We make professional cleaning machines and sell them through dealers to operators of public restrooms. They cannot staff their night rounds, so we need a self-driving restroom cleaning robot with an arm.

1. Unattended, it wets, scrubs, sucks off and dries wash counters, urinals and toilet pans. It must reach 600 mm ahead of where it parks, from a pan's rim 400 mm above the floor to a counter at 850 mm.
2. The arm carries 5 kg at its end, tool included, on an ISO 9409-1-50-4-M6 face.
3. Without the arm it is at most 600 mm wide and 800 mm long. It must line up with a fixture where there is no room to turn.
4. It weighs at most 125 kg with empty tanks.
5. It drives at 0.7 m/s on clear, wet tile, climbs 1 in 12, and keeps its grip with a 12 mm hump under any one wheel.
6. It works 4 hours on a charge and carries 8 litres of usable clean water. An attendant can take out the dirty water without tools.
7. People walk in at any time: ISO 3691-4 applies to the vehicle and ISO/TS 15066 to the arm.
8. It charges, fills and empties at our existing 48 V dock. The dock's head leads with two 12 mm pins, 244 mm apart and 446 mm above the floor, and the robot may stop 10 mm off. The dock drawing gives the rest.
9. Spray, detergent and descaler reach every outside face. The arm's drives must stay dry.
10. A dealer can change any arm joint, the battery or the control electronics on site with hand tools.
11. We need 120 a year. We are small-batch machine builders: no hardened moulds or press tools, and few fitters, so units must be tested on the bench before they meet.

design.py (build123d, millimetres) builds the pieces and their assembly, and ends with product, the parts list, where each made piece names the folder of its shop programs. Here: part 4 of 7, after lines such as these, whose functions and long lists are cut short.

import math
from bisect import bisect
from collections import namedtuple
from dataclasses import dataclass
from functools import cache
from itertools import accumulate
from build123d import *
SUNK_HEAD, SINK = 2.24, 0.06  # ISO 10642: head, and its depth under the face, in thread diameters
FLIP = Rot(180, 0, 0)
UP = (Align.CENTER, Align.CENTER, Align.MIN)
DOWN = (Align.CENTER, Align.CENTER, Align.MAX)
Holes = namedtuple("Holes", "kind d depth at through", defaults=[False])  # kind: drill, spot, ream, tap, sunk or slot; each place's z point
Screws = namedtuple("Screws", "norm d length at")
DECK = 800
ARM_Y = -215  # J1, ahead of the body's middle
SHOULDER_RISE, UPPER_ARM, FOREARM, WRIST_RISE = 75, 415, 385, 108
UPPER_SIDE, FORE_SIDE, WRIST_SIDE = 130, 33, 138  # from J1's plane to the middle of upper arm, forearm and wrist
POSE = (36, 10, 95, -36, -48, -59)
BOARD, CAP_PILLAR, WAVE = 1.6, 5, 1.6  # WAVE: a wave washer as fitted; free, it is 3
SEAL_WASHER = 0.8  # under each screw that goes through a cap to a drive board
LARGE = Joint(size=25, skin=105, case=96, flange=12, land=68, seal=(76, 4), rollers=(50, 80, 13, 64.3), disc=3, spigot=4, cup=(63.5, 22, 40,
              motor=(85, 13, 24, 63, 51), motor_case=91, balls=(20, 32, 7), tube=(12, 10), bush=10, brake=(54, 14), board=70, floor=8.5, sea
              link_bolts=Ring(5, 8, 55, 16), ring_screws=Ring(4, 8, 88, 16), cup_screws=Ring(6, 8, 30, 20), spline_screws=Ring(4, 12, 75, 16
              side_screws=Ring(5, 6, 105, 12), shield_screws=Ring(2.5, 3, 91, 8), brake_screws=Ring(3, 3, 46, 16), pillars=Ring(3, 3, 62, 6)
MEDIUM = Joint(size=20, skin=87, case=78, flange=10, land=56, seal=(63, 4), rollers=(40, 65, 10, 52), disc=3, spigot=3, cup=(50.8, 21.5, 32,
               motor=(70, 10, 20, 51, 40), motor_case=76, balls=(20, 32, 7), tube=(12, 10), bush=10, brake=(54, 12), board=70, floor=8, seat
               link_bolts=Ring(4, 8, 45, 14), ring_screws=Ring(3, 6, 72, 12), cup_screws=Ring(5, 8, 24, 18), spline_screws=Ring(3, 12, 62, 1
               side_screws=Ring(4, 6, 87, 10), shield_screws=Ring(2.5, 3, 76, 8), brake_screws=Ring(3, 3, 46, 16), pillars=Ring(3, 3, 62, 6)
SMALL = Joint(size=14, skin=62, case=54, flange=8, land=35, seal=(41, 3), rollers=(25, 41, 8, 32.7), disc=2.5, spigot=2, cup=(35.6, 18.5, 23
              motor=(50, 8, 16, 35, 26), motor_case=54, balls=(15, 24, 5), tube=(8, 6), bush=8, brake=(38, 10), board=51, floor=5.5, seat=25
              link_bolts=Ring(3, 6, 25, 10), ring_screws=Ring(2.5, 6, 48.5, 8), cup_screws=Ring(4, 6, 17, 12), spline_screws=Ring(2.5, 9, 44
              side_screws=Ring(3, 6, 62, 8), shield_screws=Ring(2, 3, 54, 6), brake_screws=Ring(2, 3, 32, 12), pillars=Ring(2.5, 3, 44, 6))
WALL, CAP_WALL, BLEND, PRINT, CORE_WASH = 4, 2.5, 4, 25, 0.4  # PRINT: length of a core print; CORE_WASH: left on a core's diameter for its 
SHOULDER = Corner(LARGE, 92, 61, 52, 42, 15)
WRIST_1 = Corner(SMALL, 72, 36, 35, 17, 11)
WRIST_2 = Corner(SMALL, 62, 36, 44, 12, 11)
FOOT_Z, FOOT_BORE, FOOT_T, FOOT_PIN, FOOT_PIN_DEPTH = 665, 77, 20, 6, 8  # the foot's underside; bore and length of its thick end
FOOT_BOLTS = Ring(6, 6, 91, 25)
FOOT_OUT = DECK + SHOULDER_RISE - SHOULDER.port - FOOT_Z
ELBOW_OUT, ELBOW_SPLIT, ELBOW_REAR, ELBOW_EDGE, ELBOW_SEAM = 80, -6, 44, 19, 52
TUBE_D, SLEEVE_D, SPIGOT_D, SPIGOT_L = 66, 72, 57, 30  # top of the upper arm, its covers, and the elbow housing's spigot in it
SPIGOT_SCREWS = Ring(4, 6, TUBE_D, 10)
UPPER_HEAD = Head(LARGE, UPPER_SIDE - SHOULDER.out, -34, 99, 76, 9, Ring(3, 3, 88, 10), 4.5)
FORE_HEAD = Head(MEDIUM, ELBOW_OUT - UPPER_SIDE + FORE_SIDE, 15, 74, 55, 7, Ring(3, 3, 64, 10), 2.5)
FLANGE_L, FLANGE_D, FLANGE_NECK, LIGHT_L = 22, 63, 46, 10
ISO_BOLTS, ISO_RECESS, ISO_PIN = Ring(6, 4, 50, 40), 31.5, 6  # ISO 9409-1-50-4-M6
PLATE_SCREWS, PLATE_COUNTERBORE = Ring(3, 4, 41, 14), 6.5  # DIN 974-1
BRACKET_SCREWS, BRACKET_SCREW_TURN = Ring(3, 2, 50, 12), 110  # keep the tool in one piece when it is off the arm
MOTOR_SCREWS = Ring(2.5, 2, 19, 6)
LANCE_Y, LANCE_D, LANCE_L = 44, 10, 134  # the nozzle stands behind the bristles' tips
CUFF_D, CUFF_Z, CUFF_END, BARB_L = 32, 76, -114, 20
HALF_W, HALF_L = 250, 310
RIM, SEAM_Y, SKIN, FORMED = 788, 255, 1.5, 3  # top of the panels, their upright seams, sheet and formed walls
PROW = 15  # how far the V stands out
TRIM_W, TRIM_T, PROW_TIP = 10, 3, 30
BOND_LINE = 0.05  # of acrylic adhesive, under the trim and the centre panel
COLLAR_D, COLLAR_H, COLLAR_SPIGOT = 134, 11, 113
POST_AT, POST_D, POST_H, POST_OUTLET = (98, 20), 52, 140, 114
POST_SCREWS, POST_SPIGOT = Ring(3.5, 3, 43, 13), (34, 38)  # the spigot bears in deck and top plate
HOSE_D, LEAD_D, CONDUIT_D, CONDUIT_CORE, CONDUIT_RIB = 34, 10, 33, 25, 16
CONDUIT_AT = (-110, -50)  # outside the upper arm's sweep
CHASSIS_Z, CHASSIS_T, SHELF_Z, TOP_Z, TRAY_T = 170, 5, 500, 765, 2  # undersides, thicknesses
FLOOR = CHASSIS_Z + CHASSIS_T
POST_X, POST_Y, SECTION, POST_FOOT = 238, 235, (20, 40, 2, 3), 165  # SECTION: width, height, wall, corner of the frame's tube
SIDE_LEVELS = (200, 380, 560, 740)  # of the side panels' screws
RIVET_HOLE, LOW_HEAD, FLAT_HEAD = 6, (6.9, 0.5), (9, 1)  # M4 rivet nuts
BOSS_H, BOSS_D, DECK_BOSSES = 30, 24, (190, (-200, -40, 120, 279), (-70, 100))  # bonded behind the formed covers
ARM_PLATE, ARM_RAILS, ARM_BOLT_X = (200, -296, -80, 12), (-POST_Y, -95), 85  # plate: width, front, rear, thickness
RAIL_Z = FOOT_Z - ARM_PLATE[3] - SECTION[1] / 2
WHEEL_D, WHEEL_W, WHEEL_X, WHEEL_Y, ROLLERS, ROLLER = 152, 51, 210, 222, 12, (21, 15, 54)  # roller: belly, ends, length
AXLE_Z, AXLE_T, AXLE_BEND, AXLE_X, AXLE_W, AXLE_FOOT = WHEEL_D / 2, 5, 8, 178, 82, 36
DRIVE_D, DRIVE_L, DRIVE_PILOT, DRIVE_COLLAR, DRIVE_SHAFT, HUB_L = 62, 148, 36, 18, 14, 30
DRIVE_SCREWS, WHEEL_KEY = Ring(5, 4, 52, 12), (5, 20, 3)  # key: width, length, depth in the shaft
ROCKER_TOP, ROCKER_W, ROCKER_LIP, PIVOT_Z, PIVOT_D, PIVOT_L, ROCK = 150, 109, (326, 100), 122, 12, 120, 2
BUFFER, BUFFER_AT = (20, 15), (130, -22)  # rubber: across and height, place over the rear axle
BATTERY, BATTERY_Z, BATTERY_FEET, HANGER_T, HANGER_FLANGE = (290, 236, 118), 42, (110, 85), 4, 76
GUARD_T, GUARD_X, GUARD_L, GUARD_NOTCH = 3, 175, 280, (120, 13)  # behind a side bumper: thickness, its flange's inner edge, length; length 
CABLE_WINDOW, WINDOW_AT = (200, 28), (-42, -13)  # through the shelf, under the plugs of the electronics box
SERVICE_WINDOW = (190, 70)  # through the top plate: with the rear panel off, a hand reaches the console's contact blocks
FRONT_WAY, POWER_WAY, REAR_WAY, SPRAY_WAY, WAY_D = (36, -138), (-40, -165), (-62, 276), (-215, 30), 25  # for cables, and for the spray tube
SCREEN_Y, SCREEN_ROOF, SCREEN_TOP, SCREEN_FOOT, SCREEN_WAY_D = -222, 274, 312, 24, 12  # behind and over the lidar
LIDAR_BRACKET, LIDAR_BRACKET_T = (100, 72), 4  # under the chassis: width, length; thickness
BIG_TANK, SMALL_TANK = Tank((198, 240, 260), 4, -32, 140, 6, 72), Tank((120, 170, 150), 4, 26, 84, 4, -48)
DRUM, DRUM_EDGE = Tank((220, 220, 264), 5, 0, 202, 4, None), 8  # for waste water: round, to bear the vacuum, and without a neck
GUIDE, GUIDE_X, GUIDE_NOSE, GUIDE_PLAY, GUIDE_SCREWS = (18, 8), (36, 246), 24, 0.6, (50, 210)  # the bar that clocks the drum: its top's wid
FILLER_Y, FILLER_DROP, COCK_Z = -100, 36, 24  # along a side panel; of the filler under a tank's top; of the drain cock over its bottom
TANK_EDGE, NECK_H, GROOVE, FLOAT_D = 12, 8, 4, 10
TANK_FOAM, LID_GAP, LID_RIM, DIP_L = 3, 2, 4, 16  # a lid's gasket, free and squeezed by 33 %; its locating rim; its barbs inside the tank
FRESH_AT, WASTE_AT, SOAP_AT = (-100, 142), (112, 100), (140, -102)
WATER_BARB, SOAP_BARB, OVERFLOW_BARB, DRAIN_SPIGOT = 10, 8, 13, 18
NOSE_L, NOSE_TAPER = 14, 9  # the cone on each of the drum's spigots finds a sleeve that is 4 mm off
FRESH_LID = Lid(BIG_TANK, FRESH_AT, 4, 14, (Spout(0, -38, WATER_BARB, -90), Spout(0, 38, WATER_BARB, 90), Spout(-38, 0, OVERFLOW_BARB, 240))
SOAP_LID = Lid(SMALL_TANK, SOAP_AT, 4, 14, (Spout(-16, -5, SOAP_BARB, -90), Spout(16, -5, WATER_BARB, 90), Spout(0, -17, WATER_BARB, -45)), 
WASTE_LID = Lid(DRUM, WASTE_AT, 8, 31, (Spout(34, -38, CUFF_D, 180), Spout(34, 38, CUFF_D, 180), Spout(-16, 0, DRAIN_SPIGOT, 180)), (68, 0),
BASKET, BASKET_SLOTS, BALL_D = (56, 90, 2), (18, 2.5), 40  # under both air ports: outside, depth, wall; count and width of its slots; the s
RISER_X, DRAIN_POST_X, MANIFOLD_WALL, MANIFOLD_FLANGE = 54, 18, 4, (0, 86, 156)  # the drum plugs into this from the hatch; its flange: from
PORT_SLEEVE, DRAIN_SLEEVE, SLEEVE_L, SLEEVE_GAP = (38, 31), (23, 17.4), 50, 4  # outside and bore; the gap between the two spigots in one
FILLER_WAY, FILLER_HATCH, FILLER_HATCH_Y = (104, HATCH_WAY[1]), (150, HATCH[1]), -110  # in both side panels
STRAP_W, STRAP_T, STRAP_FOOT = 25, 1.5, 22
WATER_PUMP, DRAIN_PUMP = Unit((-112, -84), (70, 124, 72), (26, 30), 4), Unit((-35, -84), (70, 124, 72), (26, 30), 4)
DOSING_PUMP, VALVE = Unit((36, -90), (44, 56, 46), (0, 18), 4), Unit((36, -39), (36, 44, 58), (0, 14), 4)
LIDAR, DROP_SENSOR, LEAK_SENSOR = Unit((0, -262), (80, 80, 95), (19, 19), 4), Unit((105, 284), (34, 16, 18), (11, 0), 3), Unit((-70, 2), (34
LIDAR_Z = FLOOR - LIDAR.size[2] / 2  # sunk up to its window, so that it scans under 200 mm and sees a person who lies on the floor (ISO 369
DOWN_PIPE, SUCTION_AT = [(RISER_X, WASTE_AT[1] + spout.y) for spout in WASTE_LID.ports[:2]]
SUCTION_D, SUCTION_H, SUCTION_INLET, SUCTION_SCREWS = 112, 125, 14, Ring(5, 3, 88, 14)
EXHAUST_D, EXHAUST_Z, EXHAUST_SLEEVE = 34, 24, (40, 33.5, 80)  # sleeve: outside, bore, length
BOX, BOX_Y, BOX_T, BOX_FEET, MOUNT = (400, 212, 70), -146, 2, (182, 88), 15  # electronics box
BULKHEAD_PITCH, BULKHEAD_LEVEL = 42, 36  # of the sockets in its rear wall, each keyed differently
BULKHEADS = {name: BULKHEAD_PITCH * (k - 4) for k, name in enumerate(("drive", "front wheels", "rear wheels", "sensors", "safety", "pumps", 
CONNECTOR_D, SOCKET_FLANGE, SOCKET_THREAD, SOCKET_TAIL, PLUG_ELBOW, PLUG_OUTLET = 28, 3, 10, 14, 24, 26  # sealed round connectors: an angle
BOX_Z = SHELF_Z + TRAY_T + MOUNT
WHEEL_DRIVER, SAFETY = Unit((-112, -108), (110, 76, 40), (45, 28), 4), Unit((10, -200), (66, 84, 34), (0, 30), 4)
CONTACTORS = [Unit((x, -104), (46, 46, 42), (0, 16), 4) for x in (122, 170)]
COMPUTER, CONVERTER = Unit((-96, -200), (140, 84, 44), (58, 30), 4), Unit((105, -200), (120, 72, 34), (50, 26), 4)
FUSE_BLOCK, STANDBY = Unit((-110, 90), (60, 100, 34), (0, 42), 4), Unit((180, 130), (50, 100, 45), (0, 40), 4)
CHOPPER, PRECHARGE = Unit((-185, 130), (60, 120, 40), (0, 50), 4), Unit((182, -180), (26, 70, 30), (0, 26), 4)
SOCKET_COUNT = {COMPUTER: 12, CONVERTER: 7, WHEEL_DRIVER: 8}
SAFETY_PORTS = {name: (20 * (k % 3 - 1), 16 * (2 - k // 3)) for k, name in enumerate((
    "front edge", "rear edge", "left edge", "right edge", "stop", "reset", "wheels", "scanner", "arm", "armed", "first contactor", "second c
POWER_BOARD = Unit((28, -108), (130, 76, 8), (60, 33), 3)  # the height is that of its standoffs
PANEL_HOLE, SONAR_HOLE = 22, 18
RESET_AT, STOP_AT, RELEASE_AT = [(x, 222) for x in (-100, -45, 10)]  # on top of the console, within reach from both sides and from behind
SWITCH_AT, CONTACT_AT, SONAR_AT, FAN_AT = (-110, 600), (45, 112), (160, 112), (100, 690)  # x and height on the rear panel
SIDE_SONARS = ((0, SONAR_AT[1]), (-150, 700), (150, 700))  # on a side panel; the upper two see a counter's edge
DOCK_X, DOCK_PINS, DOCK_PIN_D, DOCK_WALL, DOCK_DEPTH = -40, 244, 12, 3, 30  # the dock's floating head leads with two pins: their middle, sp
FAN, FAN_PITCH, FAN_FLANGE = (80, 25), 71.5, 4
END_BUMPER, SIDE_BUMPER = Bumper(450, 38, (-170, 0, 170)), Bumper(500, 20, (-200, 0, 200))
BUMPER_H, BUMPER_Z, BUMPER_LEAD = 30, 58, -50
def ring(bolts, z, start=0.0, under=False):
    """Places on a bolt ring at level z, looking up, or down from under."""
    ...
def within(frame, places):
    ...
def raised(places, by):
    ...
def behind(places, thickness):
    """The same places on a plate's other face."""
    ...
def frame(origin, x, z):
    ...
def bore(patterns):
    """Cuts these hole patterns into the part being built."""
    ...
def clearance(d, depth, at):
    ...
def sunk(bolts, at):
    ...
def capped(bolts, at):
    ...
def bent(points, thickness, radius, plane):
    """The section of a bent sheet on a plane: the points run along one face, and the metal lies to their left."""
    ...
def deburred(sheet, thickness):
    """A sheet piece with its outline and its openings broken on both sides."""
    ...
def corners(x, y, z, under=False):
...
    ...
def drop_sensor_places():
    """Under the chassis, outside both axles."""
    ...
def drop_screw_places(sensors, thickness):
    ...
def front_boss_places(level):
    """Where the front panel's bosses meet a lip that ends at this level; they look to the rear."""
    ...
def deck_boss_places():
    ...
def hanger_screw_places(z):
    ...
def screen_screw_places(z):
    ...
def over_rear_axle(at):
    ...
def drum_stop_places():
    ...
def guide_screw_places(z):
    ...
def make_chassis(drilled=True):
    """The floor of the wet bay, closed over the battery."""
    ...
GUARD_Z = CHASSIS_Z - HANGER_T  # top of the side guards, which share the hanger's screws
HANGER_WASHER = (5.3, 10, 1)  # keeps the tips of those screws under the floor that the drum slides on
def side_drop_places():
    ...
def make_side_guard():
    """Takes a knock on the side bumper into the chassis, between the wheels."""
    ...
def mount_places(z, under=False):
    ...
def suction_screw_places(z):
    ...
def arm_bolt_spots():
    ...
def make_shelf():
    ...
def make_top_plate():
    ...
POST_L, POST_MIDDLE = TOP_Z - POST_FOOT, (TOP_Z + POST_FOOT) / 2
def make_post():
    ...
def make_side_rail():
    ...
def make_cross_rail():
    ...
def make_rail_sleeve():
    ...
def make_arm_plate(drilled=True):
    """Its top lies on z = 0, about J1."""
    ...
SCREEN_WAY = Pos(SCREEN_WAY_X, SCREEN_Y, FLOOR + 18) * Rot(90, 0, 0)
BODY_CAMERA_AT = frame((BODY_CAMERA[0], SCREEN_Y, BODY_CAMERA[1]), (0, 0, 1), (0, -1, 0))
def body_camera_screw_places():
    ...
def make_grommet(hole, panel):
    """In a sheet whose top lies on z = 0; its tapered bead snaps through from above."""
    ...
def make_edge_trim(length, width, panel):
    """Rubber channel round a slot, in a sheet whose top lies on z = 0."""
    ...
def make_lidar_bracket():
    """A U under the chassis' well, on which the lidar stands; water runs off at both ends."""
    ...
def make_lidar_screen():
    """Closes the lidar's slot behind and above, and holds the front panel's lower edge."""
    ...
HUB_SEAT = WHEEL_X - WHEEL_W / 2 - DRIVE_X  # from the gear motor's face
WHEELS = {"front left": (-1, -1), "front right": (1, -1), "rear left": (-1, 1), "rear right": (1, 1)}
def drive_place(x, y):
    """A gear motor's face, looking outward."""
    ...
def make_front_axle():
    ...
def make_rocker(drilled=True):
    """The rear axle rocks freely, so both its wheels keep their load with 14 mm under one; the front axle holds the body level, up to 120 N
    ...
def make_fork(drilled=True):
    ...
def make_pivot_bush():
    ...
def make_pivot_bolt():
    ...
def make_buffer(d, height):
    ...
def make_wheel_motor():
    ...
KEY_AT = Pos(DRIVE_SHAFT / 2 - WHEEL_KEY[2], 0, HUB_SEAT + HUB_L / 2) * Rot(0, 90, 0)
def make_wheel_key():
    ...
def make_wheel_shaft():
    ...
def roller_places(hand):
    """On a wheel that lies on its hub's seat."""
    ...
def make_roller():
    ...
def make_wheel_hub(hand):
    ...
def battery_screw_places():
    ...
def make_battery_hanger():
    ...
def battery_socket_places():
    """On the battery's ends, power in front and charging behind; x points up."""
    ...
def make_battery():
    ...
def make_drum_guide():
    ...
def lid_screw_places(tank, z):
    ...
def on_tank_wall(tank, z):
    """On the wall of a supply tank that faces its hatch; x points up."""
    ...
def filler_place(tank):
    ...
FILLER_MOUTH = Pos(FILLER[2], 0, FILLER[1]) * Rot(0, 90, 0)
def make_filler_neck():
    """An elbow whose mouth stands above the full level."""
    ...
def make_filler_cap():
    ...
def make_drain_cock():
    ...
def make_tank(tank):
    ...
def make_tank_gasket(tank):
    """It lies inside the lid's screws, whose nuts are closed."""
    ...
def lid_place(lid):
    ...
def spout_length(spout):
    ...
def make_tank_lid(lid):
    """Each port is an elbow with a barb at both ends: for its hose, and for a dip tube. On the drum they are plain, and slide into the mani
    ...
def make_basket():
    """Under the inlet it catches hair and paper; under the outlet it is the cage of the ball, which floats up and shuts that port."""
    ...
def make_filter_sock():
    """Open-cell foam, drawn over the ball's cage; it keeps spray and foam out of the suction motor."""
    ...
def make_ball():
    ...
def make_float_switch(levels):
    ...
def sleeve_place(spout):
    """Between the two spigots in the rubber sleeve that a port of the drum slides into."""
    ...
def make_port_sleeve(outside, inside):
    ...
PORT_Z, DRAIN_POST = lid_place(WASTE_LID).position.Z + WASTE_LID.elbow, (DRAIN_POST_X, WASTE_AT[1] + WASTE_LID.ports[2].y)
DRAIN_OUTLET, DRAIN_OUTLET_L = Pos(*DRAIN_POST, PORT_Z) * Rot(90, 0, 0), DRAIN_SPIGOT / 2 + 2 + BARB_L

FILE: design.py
def make_manifold():
    """Hangs under the shelf, and leads the drum's ports to the hose post, the suction motor and the drain pump."""
    (left, right, length), posts = MANIFOLD_FLANGE, list(zip((DOWN_PIPE, SUCTION_AT, DRAIN_POST), WASTE_LID.ports))
    with BuildPart() as manifold:
        with BuildSketch(Plane.XY.offset(SHELF_Z)):
            with Locations(((left + right) / 2, WASTE_AT[1] + 12)):
                RectangleRounded(right - left, length, 8)
        extrude(amount=-MANIFOLD_WALL)
        with Locations((*DOWN_PIPE, SHELF_Z)):
            add(make_barb(CUFF_D, BARB_L + 6))
        with Locations(DRAIN_OUTLET):
            add(make_barb(WATER_BARB, DRAIN_OUTLET_L))
        for at, spout in posts:
            reach = sleeve_place(spout).position.X - SLEEVE_GAP / 2 - at[0]
            with Locations(Pos(*at, PORT_Z) * Rot(0, 90, 0)):
                add(make_barb(spout.d, reach))
            with Locations((*at, SHELF_Z)):
                add(make_turned((0, 0), (spout.d + 4, 0), (spout.d + 4, PORT_Z - SHELF_Z - spout.d / 2 - 2, 1), (0, PORT_Z - SHELF_Z - spout.d / 2 - 2)))
        for at, spout in posts:
            with Locations(Pos(*at, PORT_Z) * Rot(0, 90, 0)):
                Cylinder(spout.d / 2 - 2, 2 * spout_length(spout), align=UP, mode=Mode.SUBTRACT)
        bore([Holes("spot", CUFF_D - 4.5, SHELF_Z - PORT_Z + BARB_L + 18, [Pos(*DOWN_PIPE, SHELF_Z + BARB_L + 6)]), Holes("spot", CUFF_D - 4.5, SHELF_Z - PORT_Z + 12, [Pos(*SUCTION_AT, SHELF_Z)]),
              Holes("spot", CUFF_D + 0.6, SUCTION_INLET - TRAY_T + 0.5, [Pos(*SUCTION_AT, SHELF_Z)]),
              Holes("spot", WATER_BARB - 3.4, DRAIN_OUTLET_L + 3.5, [DRAIN_OUTLET * Pos(0, 0, DRAIN_OUTLET_L)]),
              clearance(SUCTION_SCREWS.d, MANIFOLD_WALL, suction_screw_places(SHELF_Z - MANIFOLD_WALL))])
    return manifold.part


def make_manifold_gasket():
    """Between manifold and suction motor, in the shelf's hole, which sets its squeeze."""
    return make_sleeve(CUFF_D + 1, HOSE_D + 7, TANK_FOAM)


STRAPS = [(Pos(at[0], at[1] + tank.strap, FLOOR), tank) for at, tank in ((FRESH_AT, BIG_TANK), (SOAP_AT, SMALL_TANK))]


def strap_screw_places(tank, z):
    return corners(tank.size[0] / 2 + STRAP_FOOT - 8, 0, z)


def make_strap(tank):
    half = [(tank.size[0] / 2 + 0.5, tank.size[2] - GROOVE), (tank.size[0] / 2 + 0.5, 0), (tank.size[0] / 2 + STRAP_FOOT, 0)]
    with BuildPart() as strap:
        extrude(bent([*[(-x, z) for x, z in half[::-1]], *half], STRAP_T, 2, Plane.XZ), STRAP_W / 2, both=True)
        bore([clearance(4, STRAP_T, strap_screw_places(tank, STRAP_T))])
    return strap.part


# ---------------------------------------------------------------- pumps and electrics
UNIT_THREAD, STEP = 7, (18, 18)


def unit_threads(unit):
    return Holes("spot", unit.d, UNIT_THREAD, corners(*unit.feet, 0, under=True))


@cache
def make_diaphragm_pump():
    width, length, height = WATER_PUMP.size
    with BuildPart() as pump:
        Box(width, 76, 9, align=UP)
        with Locations(Pos(0, -length / 2, 34) * Rot(-90, 0, 0)):
            Cylinder(26, length - 40, align=UP)
        with Locations((0, length / 2 - 20, 34)):
            Box(width - 6, 40, 58)
            with Locations(*corners(18, 0, 0)):
                Cylinder(WATER_BARB / 2, height - 34 + 10, align=UP)  # hose barbs
        bore([unit_threads(WATER_PUMP)])
    return pump.part


def make_dosing_pump():
    width, length, height = DOSING_PUMP.size
    with BuildPart() as pump:
        Box(width, length, height - 16, align=UP)
        fillet(pump.edges().filter_by(Axis.Z), 5)
        Cylinder(width / 2 - 2, height, align=UP)
        with Locations(*corners(9, 0, height)):
            Cylinder(SOAP_BARB / 2, 12, align=UP)
        bore([unit_threads(DOSING_PUMP)])
    return pump.part


def make_valve():
    """Solenoid valve on a block in which the detergent joins the water."""
    width, length, height = VALVE.size
    with BuildPart() as valve:
        Box(width, length, 20, align=UP)
        with Locations((0, -9, 0)):
            Cylinder(12, height, align=UP)
        for x, d in ((-12, WATER_BARB), (0, 4), (12, SOAP_BARB)):
            with Locations((x, 14, 20)):
                Cylinder(d / 2, 14, align=UP)
        bore([unit_threads(VALVE)])
    return valve.part


def make_suction_motor():
    with BuildPart() as motor:
        add(make_turned((0, 8), (CUFF_D - 4, 8), (CUFF_D - 4, -SUCTION_INLET), (CUFF_D, -SUCTION_INLET), (CUFF_D, 0), (SUCTION_D, 0, 3), (SUCTION_D, 48, 6), (74, 48), (74, SUCTION_H - 18), (84, SUCTION_H - 18), (84, SUCTION_H, 5), (0, SUCTION_H)))
        with Locations(Pos(0, SUCTION_D / 2 - 20, EXHAUST_Z) * Rot(-90, 0, 0)):
            Cylinder(EXHAUST_D / 2, 70, align=UP)
            Cylinder(EXHAUST_D / 2 - 2, 70, align=UP, mode=Mode.SUBTRACT)
        bore([Holes("spot", SUCTION_SCREWS.d, 10, ring(SUCTION_SCREWS, 0, 60, under=True))])
    return motor.part


def make_exhaust_sleeve():
    """Leads the damp exhaust past the electronics; the rear panel presses on its end."""
    outside, inside, length = EXHAUST_SLEEVE
    return make_sleeve(inside, outside, length)


def make_fan():
    """It blows toward z = 0."""
    side, depth = FAN
    with BuildPart() as fan:
        with BuildSketch(Plane.XY, Plane.XY.offset(depth - FAN_FLANGE)):
            RectangleRounded(side, side, 3.5)
        extrude(amount=FAN_FLANGE)
        Cylinder(side / 2 - 0.2, depth, align=UP)
        Cylinder(side / 2 - 1.8, depth, align=UP, mode=Mode.SUBTRACT)
        Cylinder(17.5, depth - 0.5, align=UP)
        with PolarLocations(28, 4):
            Box(22, 4, 3, align=UP)  # struts
        with Locations(*[Rot(0, 0, 360 * k / 7) * Pos(25, 0, 14) * Rot(45, 0, 0) for k in range(7)]):
            Box(22, 18, 1)  # blades
        bore([Holes("drill", 4.3, depth, corners(FAN_PITCH / 2, FAN_PITCH / 2, depth), True)])
    return fan.part


def make_lidar():
    width, length, height = LIDAR.size
    with BuildPart() as lidar:
        Box(width, length, height / 2, align=UP)
        fillet(lidar.edges().filter_by(Axis.Z), 12)
        add(make_turned((0, height / 2), (width - 22, height / 2), (width - 6, height - 10), (width - 4, height - 10), (width - 4, height, 3), (0, height)))
        bore([unit_threads(LIDAR)])
    return lidar.part


def make_drop_sensor():
    with BuildPart() as sensor:
        Box(*DROP_SENSOR.size, align=UP)
        bore([unit_threads(DROP_SENSOR), Holes("spot", 8, 1, corners(7, 0, DROP_SENSOR.size[2]))])
    return sensor.part


def make_plain_case(unit):
    with BuildPart() as case:
        Box(*unit.size, align=UP)
        fillet(case.edges().filter_by(Axis.Z), 3)
        bore([unit_threads(unit)])
    return case.part


def make_safety_controller():
    with BuildPart() as case:
        add(make_plain_case(SAFETY))
        with Locations(*[(*at, SAFETY.size[2]) for at in SAFETY_PORTS.values()]):
            Box(15, 10, 6, align=DOWN, mode=Mode.SUBTRACT)  # a socket for each lead
    return case.part


def make_finned_case(unit):
    """A closed electronic unit, with its sockets on a step along the rear."""
    (width, length, height), sockets = unit.size, SOCKET_COUNT[unit]
    with BuildPart() as case:
        Box(width, length, height, align=UP)
        with Locations((0, 0, height)):
            with GridLocations(8, 1, width // 8 - 1, 1):
                Box(5, length, 10, align=DOWN, mode=Mode.SUBTRACT)
        with Locations((0, length / 2, STEP[1])):
            Box(width, 2 * STEP[0], height, align=UP, mode=Mode.SUBTRACT)
        with Locations((0, (length - STEP[0]) / 2, STEP[1])):
            with GridLocations(width / sockets, 1, sockets, 1):
                Box(width / sockets - 4, 10, 10, mode=Mode.SUBTRACT)
        bore([unit_threads(unit)])
    return case.part


def make_contactor():
    width, length, height = CONTACTORS[0].size
    with BuildPart() as contactor:
        Box(width - 16, length, 10, align=UP)
        Cylinder(width / 2 - 3, height - 10, align=UP)
        with Locations(*corners(10, 0, height - 10)):
            Cylinder(4, 10, align=UP)
        bore([unit_threads(CONTACTORS[0])])
    return contactor.part


def make_fuse_block():
    width, length, height = FUSE_BLOCK.size
    with BuildPart() as block:
        Box(width, length, 16, align=UP)
        with GridLocations(1, 18, 1, 4):
            Box(20, 6, height, align=UP)  # blade fuses
        with GridLocations(width - 16, 18, 2, 4):
            Cylinder(3, 22, align=UP)
        bore([unit_threads(FUSE_BLOCK)])
    return block.part


def make_power_board():
    with BuildPart() as board:
        with BuildSketch():
            RectangleRounded(*POWER_BOARD.size[:2], 3)
            with GridLocations(2 * POWER_BOARD.feet[0], 2 * POWER_BOARD.feet[1], 2, 2):
                Circle(1.6, mode=Mode.SUBTRACT)
        extrude(amount=BOARD)
    return board.part


BOXED = (WHEEL_DRIVER, *CONTACTORS, COMPUTER, SAFETY, CONVERTER, PRECHARGE)
CLINCH_HOLE, STANDOFF_HOLE = 5.4, 4.2
# Terminals of the power board: outputs along the rear edge, supply and signals along the front.
OUTPUTS = {name: (15 * k - 45, 31) for k, name in enumerate(("water pump", "drain pump", "dosing pump", "valve", "brush", "blower", "suction"))}
INPUTS = {name: (15 * k - 45, -31) for k, name in enumerate(("bus", "leak", "fresh", "waste", "detergent", "stop", "supply"))}


def lid_nut_places(x):
    """On the ends of the electronics box, so far from its middle, looking outward."""
    return [Pos(side * x, BOX_Y + y, BOX_Z + BOX[2] - 12) * Rot(0, 90 * side, 0) for side in (-1, 1) for y in (-70, 70)]


def bulkhead_places():
    """On the rear wall of the electronics box; x points down."""
    return [frame((x, BOX_Y + BOX[1] / 2, BOX_Z + BULKHEAD_LEVEL), (0, 0, -1), (0, 1, 0)) for x in BULKHEADS.values()]


def make_box():
    (length, width, height), top = BOX, BOX_Z + BOX[2]
    with BuildPart() as box:
        extrude(bent([(-length / 2, top), (-length / 2, BOX_Z), (length / 2, BOX_Z), (length / 2, top)], BOX_T, BOX_T, Plane.XZ.offset(-BOX_Y)), width / 2 - 2 * BOX_T - 1, both=True)
        extrude(bent([(BOX_Y - width / 2, top), (BOX_Y - width / 2, BOX_Z), (BOX_Y + width / 2, BOX_Z), (BOX_Y + width / 2, top)], BOX_T, BOX_T, Plane.YZ), length / 2 - 2 * BOX_T - 1, both=True)
        with BuildSketch(Plane.YZ):
            with Locations((BOX_Y, BOX_Z + 28)):
                with GridLocations(90, 14, 2, 2):
                    SlotOverall(76, 8)  # vents, under the lid's skirts
        extrude(amount=length / 2, both=True, mode=Mode.SUBTRACT)
        with BuildSketch(Plane.XZ.offset(width / 2 - BOX_Y)):
            with Locations((0, BOX_Z + BULKHEAD_LEVEL)):
                with GridLocations(180, 16, 2, 3):
                    SlotOverall(150, 8)  # vents
        extrude(amount=-BOX_T, mode=Mode.SUBTRACT)
        bore([clearance(4, BOX_T, [place for unit in BOXED for place in feet(unit, BOX_Z)] + mount_places(BOX_Z + BOX_T)), Holes("drill", PANEL_HOLE + 0.4, BOX_T, bulkhead_places(), True),
              Holes("drill", STANDOFF_HOLE, BOX_T, feet(POWER_BOARD, BOX_Z), True), Holes("drill", CLINCH_HOLE, BOX_T, lid_nut_places(length / 2), True)])
    return box.part


def make_box_lid():
    half, top = BOX[0] / 2 + 0.05, BOX_Z + BOX[2] + BOX_T
    with BuildPart() as lid:
        extrude(bent([(-half, top - 24), (-half, top), (half, top), (half, top - 24)], BOX_T, BOX_T, Plane.XZ.offset(-BOX_Y)), BOX[1] / 2 + 4, both=True)
        bore([clearance(4, BOX_T, lid_nut_places(half + BOX_T))])
    return lid.part


def make_clinch_nut():
    return make_turned((4, -0.9), (CLINCH_HOLE, -0.9), (CLINCH_HOLE, 0), (7.9, 0), (7.9, 2), (4, 2))


def make_rubber_mount():
    return make_turned((0, 5), (4, 5), (4, 0), (MOUNT, 0), (MOUNT, MOUNT), (4, MOUNT), (4, MOUNT - 5), (0, MOUNT - 5))


def make_boss():
    """Its threaded end lies on z = 0, its bonded disc below."""
    return make_turned((5, 0), (10, 0, 0.5), (10, 2 - BOSS_H), (BOSS_D, 2 - BOSS_H), (BOSS_D, -BOSS_H), (0, -BOSS_H), (0, -11), (5, -11))


def panel_part(d, length, *head):
    """A threaded barrel that goes through a panel, whose outer face lies on z = 0."""
    return make_turned((0, -length), (d, -length, 0.8), (d, 0), *head)


def make_stop_button():
    return panel_part(PANEL_HOLE, 18, (30, 0), (30, 8, 1), (24, 8), (24, 16), (40, 18), (40, 26), (30, 31), (0, 32))


def make_main_switch():
    with BuildPart() as switch:
        add(panel_part(PANEL_HOLE, 18, (40, 0), (40, 4, 1), (28, 4), (28, 10, 1), (0, 10)))
        with Locations((0, 0, 10)):
            Box(7, 28, 14, align=UP)
    return switch.part


def make_reset_button():
    return panel_part(PANEL_HOLE, 18, (30, 0), (30, 10, 1), (24, 10), (24, 9), (0, 9))


def make_key_switch():
    """The attendant carries its key."""
    with BuildPart() as switch:
        add(panel_part(PANEL_HOLE, 18, (30, 0), (30, 10, 1), (20, 10), (20, 20, 1), (0, 20)))
        with Locations((0, 0, 20)):
            Box(2, 8, 16, align=DOWN, mode=Mode.SUBTRACT)
    return switch.part


def make_socket():
    """Of a sealed round connector; its contacts and key aren't drawn"""
    nose = SOCKET_FLANGE + SOCKET_THREAD
    return panel_part(PANEL_HOLE, SOCKET_TAIL, (CONNECTOR_D, 0), (CONNECTOR_D, SOCKET_FLANGE), (PANEL_HOLE, SOCKET_FLANGE), (PANEL_HOLE, nose, 0.6), (PANEL_HOLE - 4, nose), (PANEL_HOLE - 4, SOCKET_FLANGE), (0, SOCKET_FLANGE))


@cache
def make_plug():
    """Angled, with its mouth on z = 0 and its outlet along x."""
    depth, insert = SOCKET_THREAD + 1, PANEL_HOLE - 4.4
    with BuildPart() as plug:
        add(make_turned((0, 1), (insert, 1, 0.5), (insert, depth), (PANEL_HOLE, depth), (PANEL_HOLE, 0), (CONNECTOR_D, 0, 0.5), (CONNECTOR_D, depth + 2, 0.5), (PANEL_HOLE, depth + 2),
                        (PANEL_HOLE, PLUG_ELBOW + 12, 1.5), (0, PLUG_ELBOW + 12)))
        with Locations(Pos(0, 0, PLUG_ELBOW) * Rot(0, 90, 0)):
            Cylinder(PANEL_HOLE / 2 - 1, PLUG_OUTLET, align=UP)
    return plug.part


def make_contact_block():
    with BuildPart() as block:
        Box(34, 42, 48, align=DOWN)
        fillet(block.edges().filter_by(Axis.Z), 3)
        bore([Holes("spot", PANEL_HOLE, 19, [Pos()])])
    return block.part


def make_charging_contact():
    return panel_part(PANEL_HOLE, 20, (34, 0), (34, 3, 1), (26, 3), (26, 5, 1), (0, 5))


def make_coupling():
    return make_turned((7, -34), (WATER_BARB, -34), (WATER_BARB, -16), (PANEL_HOLE, -16, 0.8), (PANEL_HOLE, 0), (30, 0), (30, 12, 1), (16, 12, 2), (16, 0), (7, -4))


def make_sonar():
    return panel_part(SONAR_HOLE, 28, (24, 0), (24, 3, 1), (15, 3), (15, 2), (0, 2))


def bumper_threads(edge):
    return Holes("spot", 4, 8, [Pos(x, 0, 0) * FLIP for x in edge.screws])


def make_bumper(edge):
    """Pressure-sensitive edge; its rail lies on z = 0."""
    with BuildPart() as bumper:
        Box(edge.length, BUMPER_H, edge.depth, align=UP)
        fillet(bumper.edges().filter_by(Axis.X).group_by(Axis.Z)[-1], 10)
        bore([bumper_threads(edge)])
    return bumper.part


# ---------------------------------------------------------------- where the links stand
TURN = Pos(0, ARM_Y, DECK + SHOULDER_RISE) * Rot(0, 0, POSE[0])
LEAN = TURN * Rot(-POSE[1], 0, 0)
REACH = LEAN * Pos(0, 0, UPPER_ARM) * Rot(-POSE[2], 0, 0)
NOD = REACH * Pos(-WRIST_SIDE, 0, FOREARM) * Rot(-POSE[3], 0, 0)
SWING = NOD * Pos(0, 0, WRIST_RISE) * Rot(0, 0, POSE[4])
FOOT_AT = Pos(0, ARM_Y, FOOT_Z)
SHOULDER_AT = TURN * frame((0, 0, 0), (0, 0, 1), (-1, 0, 0))
UPPER_AT = LEAN * frame((-UPPER_SIDE, 0, 0), (0, 0, 1), (1, 0, 0))
ELBOW_AT = UPPER_AT * Pos(UPPER_ARM, 0, 0)
FORE_AT = REACH * frame((-FORE_SIDE, 0, 0), (0, 0, 1), (1, 0, 0))
WRIST_1_AT = NOD * Rot(0, 0, 180)
WRIST_2_AT = SWING * frame((0, 0, 0), (0, 0, 1), (-1, 0, 0))
TOOL_AT = WRIST_2_AT * Pos(0, 0, WRIST_2.out + FLANGE_L) * Rot(0, 0, POSE[5])
WAND_AT = TOOL_AT * WAND_IN_TOOL
FACE_AT = Pos(0, -HALF_L - PROW - BOND_LINE, 0) * Rot(90, 0, 0)  # the V's flat


# ---------------------------------------------------------------- the six drives: which copy of its size each is, where it and its output stand, which bodies it joins, its range about true zero
Drive = namedtuple("Drive", "name joint copy at output on moves travel")
DRIVES = [Drive("J1", LARGE, 0, FOOT_AT * Pos(0, 0, FOOT_OUT), SHOULDER_AT * port(SHOULDER), "frame", "shoulder", 170),
          Drive("J2", LARGE, 1, SHOULDER_AT * Pos(0, 0, SHOULDER.out), UPPER_AT * head_place(UPPER_HEAD), "shoulder", "upper arm", 120),
          Drive("J3", MEDIUM, 0, ELBOW_AT * Pos(0, 0, ELBOW_OUT), FORE_AT * head_place(FORE_HEAD), "upper arm", "forearm", 165),
          Drive("J4", SMALL, 0, FORE_AT * FORE_JOINT, WRIST_1_AT * port(WRIST_1), "forearm", "wrist 1", 180),
          Drive("J5", SMALL, 1, WRIST_1_AT * Pos(0, 0, WRIST_1.out), WRIST_2_AT * port(WRIST_2), "wrist 1", "wrist 2", 180),
          Drive("J6", SMALL, 2, WRIST_2_AT * Pos(0, 0, WRIST_2.out), TOOL_AT * HUB_IN_TOOL, "wrist 2", "tool", 180)]
J1, J2, J3, J4, J5, J6 = DRIVES
SIZES = {LARGE: "Large", MEDIUM: "Medium", SMALL: "Small"}
LIDS = (FRESH_LID, SOAP_LID, WASTE_LID)
REAR_AXLE_AT = Pos(0, WHEEL_Y, 0)
PIVOT_AT = REAR_AXLE_AT * Pos(0, 0, PIVOT_Z)
DRIVE_PLACES = [drive_place(*corner) for corner in WHEELS.values()]
HUBS = {hand: [drive_place(x, y) * Pos(0, 0, HUB_SEAT) for x, y in WHEELS.values() if x * y == hand] for hand in (1, -1)}
ENDS = (Rot(0, 0, 180), Pos())  # front and rear
FLOAT_PLACES = [lid_place(lid) * Pos(*lid.float, 0) for lid in LIDS]
CLIP_PLACES = within(UPPER_AT, upper_clip_places()) + within(FORE_AT, fore_clip_places())
SIDE_PLACES = [Rot(0, 0, turn) * frame((HALF_W - SKIN, 0, 0), (0, 1, 0), (1, 0, 0)) for turn in (0, 180)]
SIDE_SPOTS = [at * Pos(side * POST_Y, z, 0) for at in SIDE_PLACES for side in (-1, 1) for z in SIDE_LEVELS]
SONAR_PLACES = [end * place for end in ENDS for place in pair(SONAR_AT)] + [at * place for at in SIDE_PLACES for place in on_side(SIDE_SONARS)]
HATCH_PLACE = SIDE_PLACES[0] * HATCH_AT
FILLER_HATCHES = [at * FILLER_HATCH_AT for at in SIDE_PLACES]
HATCH_SPOTS = [at * place for at in (HATCH_PLACE, *FILLER_HATCHES) for place in hatch_screw_places(0)]
SUPPLY_TANKS = [(Pos(*lid.at, FLOOR), lid.tank) for lid in (FRESH_LID, SOAP_LID)]
GUARD_DROPS = [end * place for end in ENDS[::-1] for place in side_drop_places()]
BASKET_PLACES = [lid_place(WASTE_LID) * Pos(spout.x, spout.y, 0) * Rot(0, 0, turn) for spout, turn in zip(WASTE_LID.ports, (90, -90))]
SLEEVE_PLACES = [sleeve_place(spout) * Pos(0, 0, -(SLEEVE_L + NOSE_L) / 2) for spout in WASTE_LID.ports]
FRONT_BOSSES = [place for level in (SHELF_Z, TOP_Z, SCREEN_TOP) for place in front_boss_places(level)]
POWER_BOARD_AT = Pos(*POWER_BOARD.at, BOX_Z + POWER_BOARD.size[2])


def lid_spots(lid, z):
    return within(lid_place(lid), lid_screw_places(lid.tank, z))


def fixed(j, z=0):
    return [drive.at * Pos(0, 0, z) for drive in DRIVES if drive.joint is j]


def turning(j):
    return [drive.output for drive in DRIVES if drive.joint is j]


def both_bearings(j):
    return [at * Pos(0, 0, z) for at in fixed(j) for z in (j.wall_end, j.rear_balls)]


def pillar_places(j, z):
    return [at * place for at in fixed(j) for place in ring(j.pillars, z, under=True)]


def seal_washer_places(*drives):
    return [drive.at * place for drive in drives for place in raised(joint_screws(drive.joint)["Cap screw"].at, -SEAL_WASHER)]


def dowel_places(j):
    return [at * Pos(j.link_bolts.circle / 2, 0, -dowel_size(j)[1] / 2) for at in turning(j)]


def put_at(place, screws):
    return screws._replace(at=within(place, screws.at))


def button(d, length, at):
    return Screws("ISO7380", d, length, at)


# Every machine screw without a lock nut gets medium threadlocker, which also seals the threads that lead into a link.
SCREWS = {
    **{f"{size} {name.lower()}": screws._replace(at=[at * place for at in (turning if name in ("Cup screw", "Link bolt") else fixed)(j) for place in screws.at])
       for j, size in SIZES.items() for name, screws in joint_screws(j).items()},
    "Foot bolt": capped(FOOT_BOLTS, within(FOOT_AT, ring(FOOT_BOLTS, -ARM_PLATE[3], under=True))),
    "Upper arm cap screw": put_at(UPPER_AT, head_cap_screws(UPPER_HEAD)),
    "Forearm cap screw": put_at(FORE_AT, head_cap_screws(FORE_HEAD)),
    "Spigot screw": put_at(UPPER_AT, sunk(SPIGOT_SCREWS, spigot_screw_places(TUBE_D))),
    "Fairing screw": put_at(UPPER_AT, COVER_SCREWS),
    "Clip screw": button(4, 6, raised(CLIP_PLACES, 1.5)),
    "Tool bolt": capped(ISO_BOLTS, within(TOOL_AT, ring(ISO_BOLTS, TOOL_BOLT_SEAT, 45))),
    "Plate screw": capped(PLATE_SCREWS, within(TOOL_AT, ring(PLATE_SCREWS, PLATE_FRONT - PLATE_SEAT))),
    "Bracket screw": put_at(TOOL_AT, sunk(BRACKET_SCREWS, bracket_screw_places(0))),
    "Brush motor screw": put_at(TOOL_AT, sunk(MOTOR_SCREWS, ring(MOTOR_SCREWS, WEB_Z))),
    "Set screw": put_at(TOOL_AT, GRUB),
    "Tool body screw": put_at(TOOL_AT, BODY_SCREW),
    "Camera screw": put_at(TOOL_AT, camera_screws()),
    "Wand screw": put_at(TOOL_AT, wand_screws()),
    "Wand lid screw": put_at(WAND_AT, lid_screws()),
    "Arm plate bolt": Screws("ISO4762", 6, 50, [Pos(*spot, RAIL_Z - SECTION[1] / 2) * FLIP for spot in arm_bolt_spots()]),
    "Wheel motor screw": button(DRIVE_SCREWS.d, DRIVE_SCREWS.length, [at * place for at in DRIVE_PLACES for place in ring(DRIVE_SCREWS, AXLE_T, 45)]),
    "Wheel screw": Screws("ISO4762", 6, 14, raised(DRIVE_PLACES, HUB_SEAT + HUB_L + 1.6)),
    "Battery screw": button(6, 10, battery_screw_places()),
    "Hanger screw": button(5, 12, hanger_screw_places(GUARD_Z - GUARD_T - HANGER_WASHER[2])),
    "Pump screw": button(4, 10, [place for unit in (WATER_PUMP, DRAIN_PUMP, DOSING_PUMP, VALVE) for place in feet(unit, CHASSIS_Z)]),
    "Lidar screw": button(LIDAR.d, 10, feet(LIDAR, LIDAR_Z - LIDAR_BRACKET_T)),
    "Drop sensor screw": button(3, 10, drop_screw_places(drop_sensor_places(), CHASSIS_T)),
    "Guard sensor screw": button(3, 8, drop_screw_places(GUARD_DROPS, GUARD_T)),
    "Leak sensor screw": button(3, 10, feet(LEAK_SENSOR, CHASSIS_Z)),
    "Body camera screw": button(3, 5, body_camera_screw_places()),
    "Screen screw": button(4, 6, screen_screw_places(FLOOR + SKIN)),
    "Strap screw": button(4, 6, [at * place for at, tank in STRAPS for place in strap_screw_places(tank, STRAP_T)]),
    "Tank lid screw": button(4, 16, [place for lid in (FRESH_LID, SOAP_LID) for place in lid_spots(lid, lid.thickness)]),
    "Drum lid screw": Screws("DIN464", 4, 20, lid_spots(WASTE_LID, WASTE_LID.thickness)),
    "Guide screw": Screws("ISO10642", 4, 12, guide_screw_places(FLOOR + GUIDE[1] - 4 * SINK)),
    "Hatch screw": Screws("DIN653", 4, 8, raised(HATCH_SPOTS, SKIN)),
    "Dock guide screw": button(4, 12, raised(dock_screw_places(), DOCK_WALL)),
    "Suction motor screw": button(SUCTION_SCREWS.d, SUCTION_SCREWS.length, suction_screw_places(SHELF_Z - MANIFOLD_WALL)),
    "Fuse block screw": button(4, 8, feet(FUSE_BLOCK, SHELF_Z)),
    "Standby screw": button(4, 8, feet(STANDBY, SHELF_Z)),
    "Chopper screw": button(4, 8, feet(CHOPPER, SHELF_Z)),
    "Unit screw": button(4, 8, [place for unit in BOXED for place in feet(unit, BOX_Z)]),
    "Board screw": button(3, 6, within(POWER_BOARD_AT, corners(*POWER_BOARD.feet, BOARD))),
    "Box screw": button(4, 6, mount_places(BOX_Z + BOX_T)),
    "Mount screw": button(4, 6, mount_places(SHELF_Z, under=True)),
    "Box lid screw": button(4, 8, lid_nut_places(BOX[0] / 2 + 0.05 + BOX_T)),
    "Post screw": Screws("TAPPING", POST_SCREWS.d, POST_SCREWS.length, post_screw_places()),
    "Deck screw": button(5, 10, raised(deck_boss_places(), TRAY_T)),
    "Front panel screw": button(5, 10, raised(FRONT_BOSSES[:4], TRAY_T) + raised(FRONT_BOSSES[4:], SKIN)),
    "Fan screw": button(4, 12, fan_screw_places()),
    "Bumper screw": button(4, 8, behind([end * place for end in ENDS for place in bumper_places()] + [at * place for at in SIDE_PLACES for place in side_bumper_places()], SKIN)),
    "Skirt screw": button(4, 8, within(ENDS[0], chassis_lip_places())),

    "Rear panel screw": button(4, 8, chassis_lip_places() + lip_places(SHELF_Z) + lip_places(TOP_Z)),
    "Side panel screw": button(4, 12, raised(SIDE_SPOTS, SKIN)),
}


def copies(piece, places):
    return [place * piece for place in places]


def screws(name):
    return copies(make_screw(*SCREWS[name][:3]), SCREWS[name].at)


if __name__ == "__main__":
    assembly = Compound(children=[
        Pos() * deburred(make_chassis(), CHASSIS_T),  # Chassis-1
        *copies(make_post(), [Pos(x * POST_X, y * POST_Y, POST_MIDDLE) * Rot(0, 0, 90 - 90 * x) for x in (1, -1) for y in (-1, 1)]),  # Post
        Pos() * make_shelf(),  # Shelf-1
        Pos() * make_top_plate(),  # Top plate-1
        *copies(make_side_rail(), [Pos(x * POST_X, 0, RAIL_Z) * Rot(90, 0, 0) for x in (1, -1)]),  # Side rail
        *copies(make_cross_rail(), [frame((0, y, RAIL_Z), (0, 1, 0), (1, 0, 0)) for y in ARM_RAILS]),  # Cross rail
        *copies(make_rail_sleeve(), [Pos(*spot, RAIL_Z - SECTION[1] / 2) for spot in arm_bolt_spots()]),  # Rail sleeve
        *copies(make_rivet_nut(LOW_HEAD, False), raised(SIDE_SPOTS, -LOW_HEAD[1])),  # Post rivet nut
        Pos(0, -WHEEL_Y, 0) * deburred(make_front_axle(), AXLE_T),  # Front axle-1
        REAR_AXLE_AT * make_fork(),  # Fork-1
        REAR_AXLE_AT * deburred(make_rocker(), AXLE_T),  # Rocker-1
        *copies(make_pivot_bush(), [PIVOT_AT * Rot(turn, 0, 0) * Pos(0, 0, ROCKER_W / 2) for turn in (90, -90)]),  # Pivot bush
        PIVOT_AT * Rot(-90, 0, 0) * Pos(0, 0, PIVOT_L / 2) * make_pivot_bolt(),  # Pivot bolt-1
        PIVOT_AT * Rot(90, 0, 0) * Pos(0, 0, PIVOT_L / 2) * make_lock_nut(10, 16, 8.4, 11.4),  # Pivot nut-1
        *copies(make_buffer(*BUFFER), over_rear_axle(BUFFER_AT) + drum_stop_places()),  # Buffer
        *copies(make_wheel_motor(), DRIVE_PLACES),  # Wheel motor
        *copies(make_wheel_shaft(), DRIVE_PLACES),  # Wheel shaft
        *copies(make_wheel_key(), [at * KEY_AT for at in DRIVE_PLACES]),  # Wheel key
        *copies(make_wheel_hub(1), HUBS[1]),  # Left-hand wheel
        *copies(make_wheel_hub(-1), HUBS[-1]),  # Right-hand wheel
        *copies(make_roller(), [at * place for at in HUBS[1] for place in roller_places(1)]),  # Left-hand roller
        *copies(make_roller(), [at * place for at in HUBS[-1] for place in roller_places(-1)]),  # Right-hand roller
        *copies(make_sleeve(6.4, 18, 1.6), raised(DRIVE_PLACES, HUB_SEAT + HUB_L)),  # Wheel washer
        *copies(make_sleeve(*HANGER_WASHER), hanger_screw_places(GUARD_Z - GUARD_T)),  # Hanger washer
        Pos() * deburred(make_battery_hanger(), HANGER_T),  # Battery hanger-1
        Pos(0, 0, BATTERY_Z) * make_battery(),  # Battery-1
        *copies(make_plug(), within(Pos(0, 0, BATTERY_Z), raised(battery_socket_places(), SOCKET_FLANGE))),  # Battery plug
        *copies(deburred(make_side_guard(), GUARD_T), ENDS[::-1]),  # Side guard
        Pos(*FRESH_AT, FLOOR) * make_tank(BIG_TANK),  # Water tank-1
        Pos(*SOAP_AT, FLOOR) * make_tank(SMALL_TANK),  # Detergent tank-1
        Pos(*WASTE_AT, FLOOR) * make_tank(DRUM),  # Waste drum-1
        Pos() * make_drum_guide(),  # Drum guide-1
        *copies(make_filler_neck(), [at * filler_place(tank) for at, tank in SUPPLY_TANKS]),  # Filler neck
        *copies(make_filler_cap(), [at * filler_place(tank) * FILLER_MOUTH for at, tank in SUPPLY_TANKS]),  # Filler cap
        *copies(make_drain_cock(), [at * on_tank_wall(tank, COCK_Z) for at, tank in SUPPLY_TANKS]),  # Drain cock
        lid_place(FRESH_LID) * Pos(0, 0, -LID_GAP) * make_tank_gasket(BIG_TANK),  # Water tank gasket-1
        lid_place(SOAP_LID) * Pos(0, 0, -LID_GAP) * make_tank_gasket(SMALL_TANK),  # Detergent tank gasket-1
        lid_place(WASTE_LID) * Pos(0, 0, -LID_GAP) * make_tank_gasket(DRUM),  # Waste drum gasket-1
        lid_place(FRESH_LID) * make_tank_lid(FRESH_LID),  # Fresh water lid-1
        lid_place(SOAP_LID) * make_tank_lid(SOAP_LID),  # Detergent lid-1
        lid_place(WASTE_LID) * make_tank_lid(WASTE_LID),  # Waste water lid-1
        *copies(make_rivet_nut(FLAT_HEAD, True), [place for lid in LIDS for place in lid_spots(lid, -LID_GAP)]),  # Tank rivet nut
        *copies(make_basket(), BASKET_PLACES),  # Basket
        BASKET_PLACES[1] * Pos(0, 0, BALL_D / 2 + BASKET[2] - BASKET[1]) * make_ball(),  # Shut-off ball-1
        BASKET_PLACES[1] * make_filter_sock(),  # Filter sock-1
        FLOAT_PLACES[0] * FLIP * make_float_switch(FRESH_LID.levels),  # Water level switch-1
        FLOAT_PLACES[1] * FLIP * make_float_switch(SOAP_LID.levels),  # Detergent level switch-1
        FLOAT_PLACES[2] * FLIP * make_float_switch(WASTE_LID.levels),  # Float switch-1
        *copies(make_nut(FLOAT_D, 14, 3), [at * Pos(0, 0, lid.thickness) for at, lid in zip(FLOAT_PLACES, LIDS)] + [TOOL_AT * Pos(0, LANCE_Y, 0) * FLIP]),  # Small panel nut
        Pos() * make_manifold(),  # Manifold-1
        Pos(*SUCTION_AT, SHELF_Z) * make_manifold_gasket(),  # Manifold gasket-1
        *copies(make_port_sleeve(*PORT_SLEEVE), SLEEVE_PLACES[:2]),  # Port sleeve
        SLEEVE_PLACES[2] * make_port_sleeve(*DRAIN_SLEEVE),  # Drain sleeve-1
        STRAPS[0][0] * make_strap(BIG_TANK),  # Long strap-1
        STRAPS[1][0] * make_strap(SMALL_TANK),  # Short strap-1
        Pos(*LEAK_SENSOR.at, FLOOR) * make_plain_case(LEAK_SENSOR),  # Leak sensor-1
        *copies(make_diaphragm_pump(), [Pos(*unit.at, FLOOR) for unit in (WATER_PUMP, DRAIN_PUMP)]),  # Diaphragm pump
        Pos(*DOSING_PUMP.at, FLOOR) * make_dosing_pump(),  # Dosing pump-1
        Pos(*VALVE.at, FLOOR) * make_valve(),  # Spray valve-1
        Pos(*SUCTION_AT, SHELF_Z + TRAY_T) * make_suction_motor(),  # Suction motor-1
        exhaust_place() * Pos(0, 0, 1 - SKIN) * FLIP * make_exhaust_sleeve(),  # Exhaust sleeve-1
        Pos(*LIDAR.at, 0) * make_lidar_bracket(),  # Lidar bracket-1
        Pos(*LIDAR.at, LIDAR_Z) * make_lidar(),  # Lidar-1
        Pos() * make_lidar_screen(),  # Lidar screen-1
        BODY_CAMERA_AT * make_camera(),  # Body camera-1
        SCREEN_WAY * make_grommet(SCREEN_WAY_D, SKIN),  # Screen grommet-1
        *copies(make_grommet(WAY_D, CHASSIS_T), [Pos(*way, FLOOR) for way in (FRONT_WAY, POWER_WAY, REAR_WAY)]),  # Chassis grommet
        *copies(make_grommet(WAY_D, TRAY_T), [Pos(*way, SHELF_Z + TRAY_T) for way in (REAR_WAY, SPRAY_WAY)] + [Pos(*CONDUIT_AT, TOP_Z + TRAY_T)]),  # Tray grommet
        Pos(*WINDOW_AT, SHELF_Z + TRAY_T) * make_edge_trim(*CABLE_WINDOW, TRAY_T),  # Shelf edge trim-1
        Pos(*STOP_AT, TOP_Z + TRAY_T) * make_edge_trim(*SERVICE_WINDOW, TRAY_T),  # Top edge trim-1
        *copies(make_drop_sensor(), drop_sensor_places() + GUARD_DROPS),  # Drop sensor
        Pos() * make_box(),  # Electronics box-1
        Pos() * make_box_lid(),  # Box lid-1
        *copies(make_socket(), bulkhead_places()),  # Box socket
        *copies(make_nut(PANEL_HOLE, 27, 5), behind(bulkhead_places(), BOX_T)),  # Socket nut
        *copies(make_plug(), raised(bulkhead_places(), SOCKET_FLANGE)),  # Box plug
        *copies(make_clinch_nut(), behind(lid_nut_places(BOX[0] / 2), BOX_T) + behind(lip_places(SHELF_Z) + dock_screw_places() + lip_places(TOP_Z), SKIN + TRAY_T)),  # Clinch nut
        *copies(make_clinch_nut(), behind(HATCH_SPOTS, SKIN)),  # Hatch nut
        *copies(make_sleeve(3, STANDOFF_HOLE, POWER_BOARD.size[2]), behind(feet(POWER_BOARD, BOX_Z), 0)),  # Board standoff
        *copies(make_rubber_mount(), mount_places(SHELF_Z + TRAY_T)),  # Rubber mount
        POWER_BOARD_AT * make_power_board(),  # Power board-1
        Pos(*COMPUTER.at, BOX_Z + BOX_T) * make_finned_case(COMPUTER),  # Computer-1
        Pos(*CONVERTER.at, BOX_Z + BOX_T) * make_finned_case(CONVERTER),  # Converter-1
        Pos(*WHEEL_DRIVER.at, BOX_Z + BOX_T) * make_finned_case(WHEEL_DRIVER),  # Wheel driver-1
        Pos(*SAFETY.at, BOX_Z + BOX_T) * make_safety_controller(),  # Safety controller-1
        *copies(make_contactor(), [Pos(*unit.at, BOX_Z + BOX_T) for unit in CONTACTORS]),  # Contactor
        Pos(*FUSE_BLOCK.at, SHELF_Z + TRAY_T) * make_fuse_block(),  # Fuse block-1
        Pos(*STANDBY.at, SHELF_Z + TRAY_T) * make_plain_case(STANDBY),  # Standby battery-1
        Pos(*CHOPPER.at, SHELF_Z + TRAY_T) * make_plain_case(CHOPPER),  # Braking chopper-1
        Pos(*PRECHARGE.at, BOX_Z + BOX_T) * make_plain_case(PRECHARGE),  # Precharge relay-1
        FOOT_AT * make_arm_plate(),  # Arm plate-1
        *copies(make_dowel(FOOT_PIN, 16), within(FOOT_AT, foot_pin_places(-9))),  # Foot pin

        Pos() * make_front_panel(),  # Front panel-1
        FACE_AT * make_centre_panel(),  # Centre panel-1
        *copies(make_trim_strip(), [FACE_AT, FACE_AT * Pos(0, 0, TRIM_T) * Rot(0, 180, 0)]),  # Trim strip
        Pos() * make_deck(),  # Deck-1
        *copies(make_boss(), FRONT_BOSSES + deck_boss_places()),  # Bonded boss
        Pos(0, ARM_Y, DECK) * make_collar(),  # Collar-1
        Pos(0, ARM_Y, DECK + COLLAR_H - 8) * make_collar_seal(),  # Collar seal-1
        Pos(*POST_AT, DECK) * make_hose_post(),  # Hose post-1
        Pos(*POST_AT, DECK + POST_H) * make_post_cap(),  # Post cap-1
        Pos() * make_conduit(),  # Conduit-1
        CONDUIT_MOUTH * make_conduit_seal(),  # Conduit seal-1
        Pos(*CONDUIT_AT, DECK - FORMED) * FLIP * make_nut(CONDUIT_CORE, 32, 6),  # Conduit nut-1
        Pos() * deburred(make_rear_panel(), SKIN),  # Rear panel-1
        ENDS[0] * deburred(make_skirt(), SKIN),  # Skirt-1
        SIDE_PLACES[0] * deburred(make_side_panel(hatch=True), SKIN),  # Right side panel-1
        SIDE_PLACES[1] * deburred(make_side_panel(), SKIN),  # Side panel-1
        HATCH_PLACE * deburred(make_hatch(), SKIN),  # Hatch-1
        HATCH_PLACE * make_hatch_pad(),  # Hatch pad-1
        *copies(deburred(make_hatch(FILLER_HATCH), SKIN), FILLER_HATCHES),  # Filler hatch
        Pos() * make_dock_guide(),  # Dock guide-1
        on_console(STOP_AT) * make_stop_button(),  # Stop button-1
        on_console(RESET_AT) * make_reset_button(),  # Reset button-1
        on_console(RELEASE_AT) * make_key_switch(),  # Release switch-1
        on_rear(*SWITCH_AT) * make_main_switch(),  # Main switch-1
        on_console(STOP_AT) * Pos(0, 0, -FORMED) * make_contact_block(),  # Stop contacts-1
        on_console(RESET_AT) * Pos(0, 0, -FORMED) * make_contact_block(),  # Reset contacts-1
        on_console(RELEASE_AT) * Pos(0, 0, -FORMED) * make_contact_block(),  # Release contacts-1
        on_rear(*SWITCH_AT) * Pos(0, 0, -SKIN) * make_contact_block(),  # Switch contacts-1
        *copies(make_charging_contact(), pair(CONTACT_AT)),  # Charging contact
        *copies(make_coupling(), raised(coupling_places(), DOCK_WALL)),  # Water coupling
        *copies(make_nut(PANEL_HOLE, 27, 5), behind(pair(CONTACT_AT) + coupling_places(), SKIN)),  # Large panel nut
        on_rear(*FAN_AT) * Pos(0, 0, -SKIN) * FLIP * make_fan(),  # Fan-1
        *copies(make_lock_nut(4, 7, 3.2, 5), behind(fan_screw_places(), SKIN + FAN_FLANGE)),  # Fan nut
        *copies(make_sonar(), SONAR_PLACES),  # Ultrasonic sensor
        *copies(make_nut(SONAR_HOLE, 24, 4), behind(SONAR_PLACES, SKIN)),  # Sensor nut
        *copies(make_bumper(END_BUMPER), [end * on_rear(0, BUMPER_Z) for end in ENDS]),  # Bumper
        *copies(make_bumper(SIDE_BUMPER), [at * Pos(0, BUMPER_Z, SKIN) for at in SIDE_PLACES]),  # Side bumper

        FOOT_AT * make_foot(),  # Arm foot-1
        J1.at * Pos(0, 0, LARGE.pillar_end - CAP_WALL) * make_cable_plate(),  # Cable plate-1
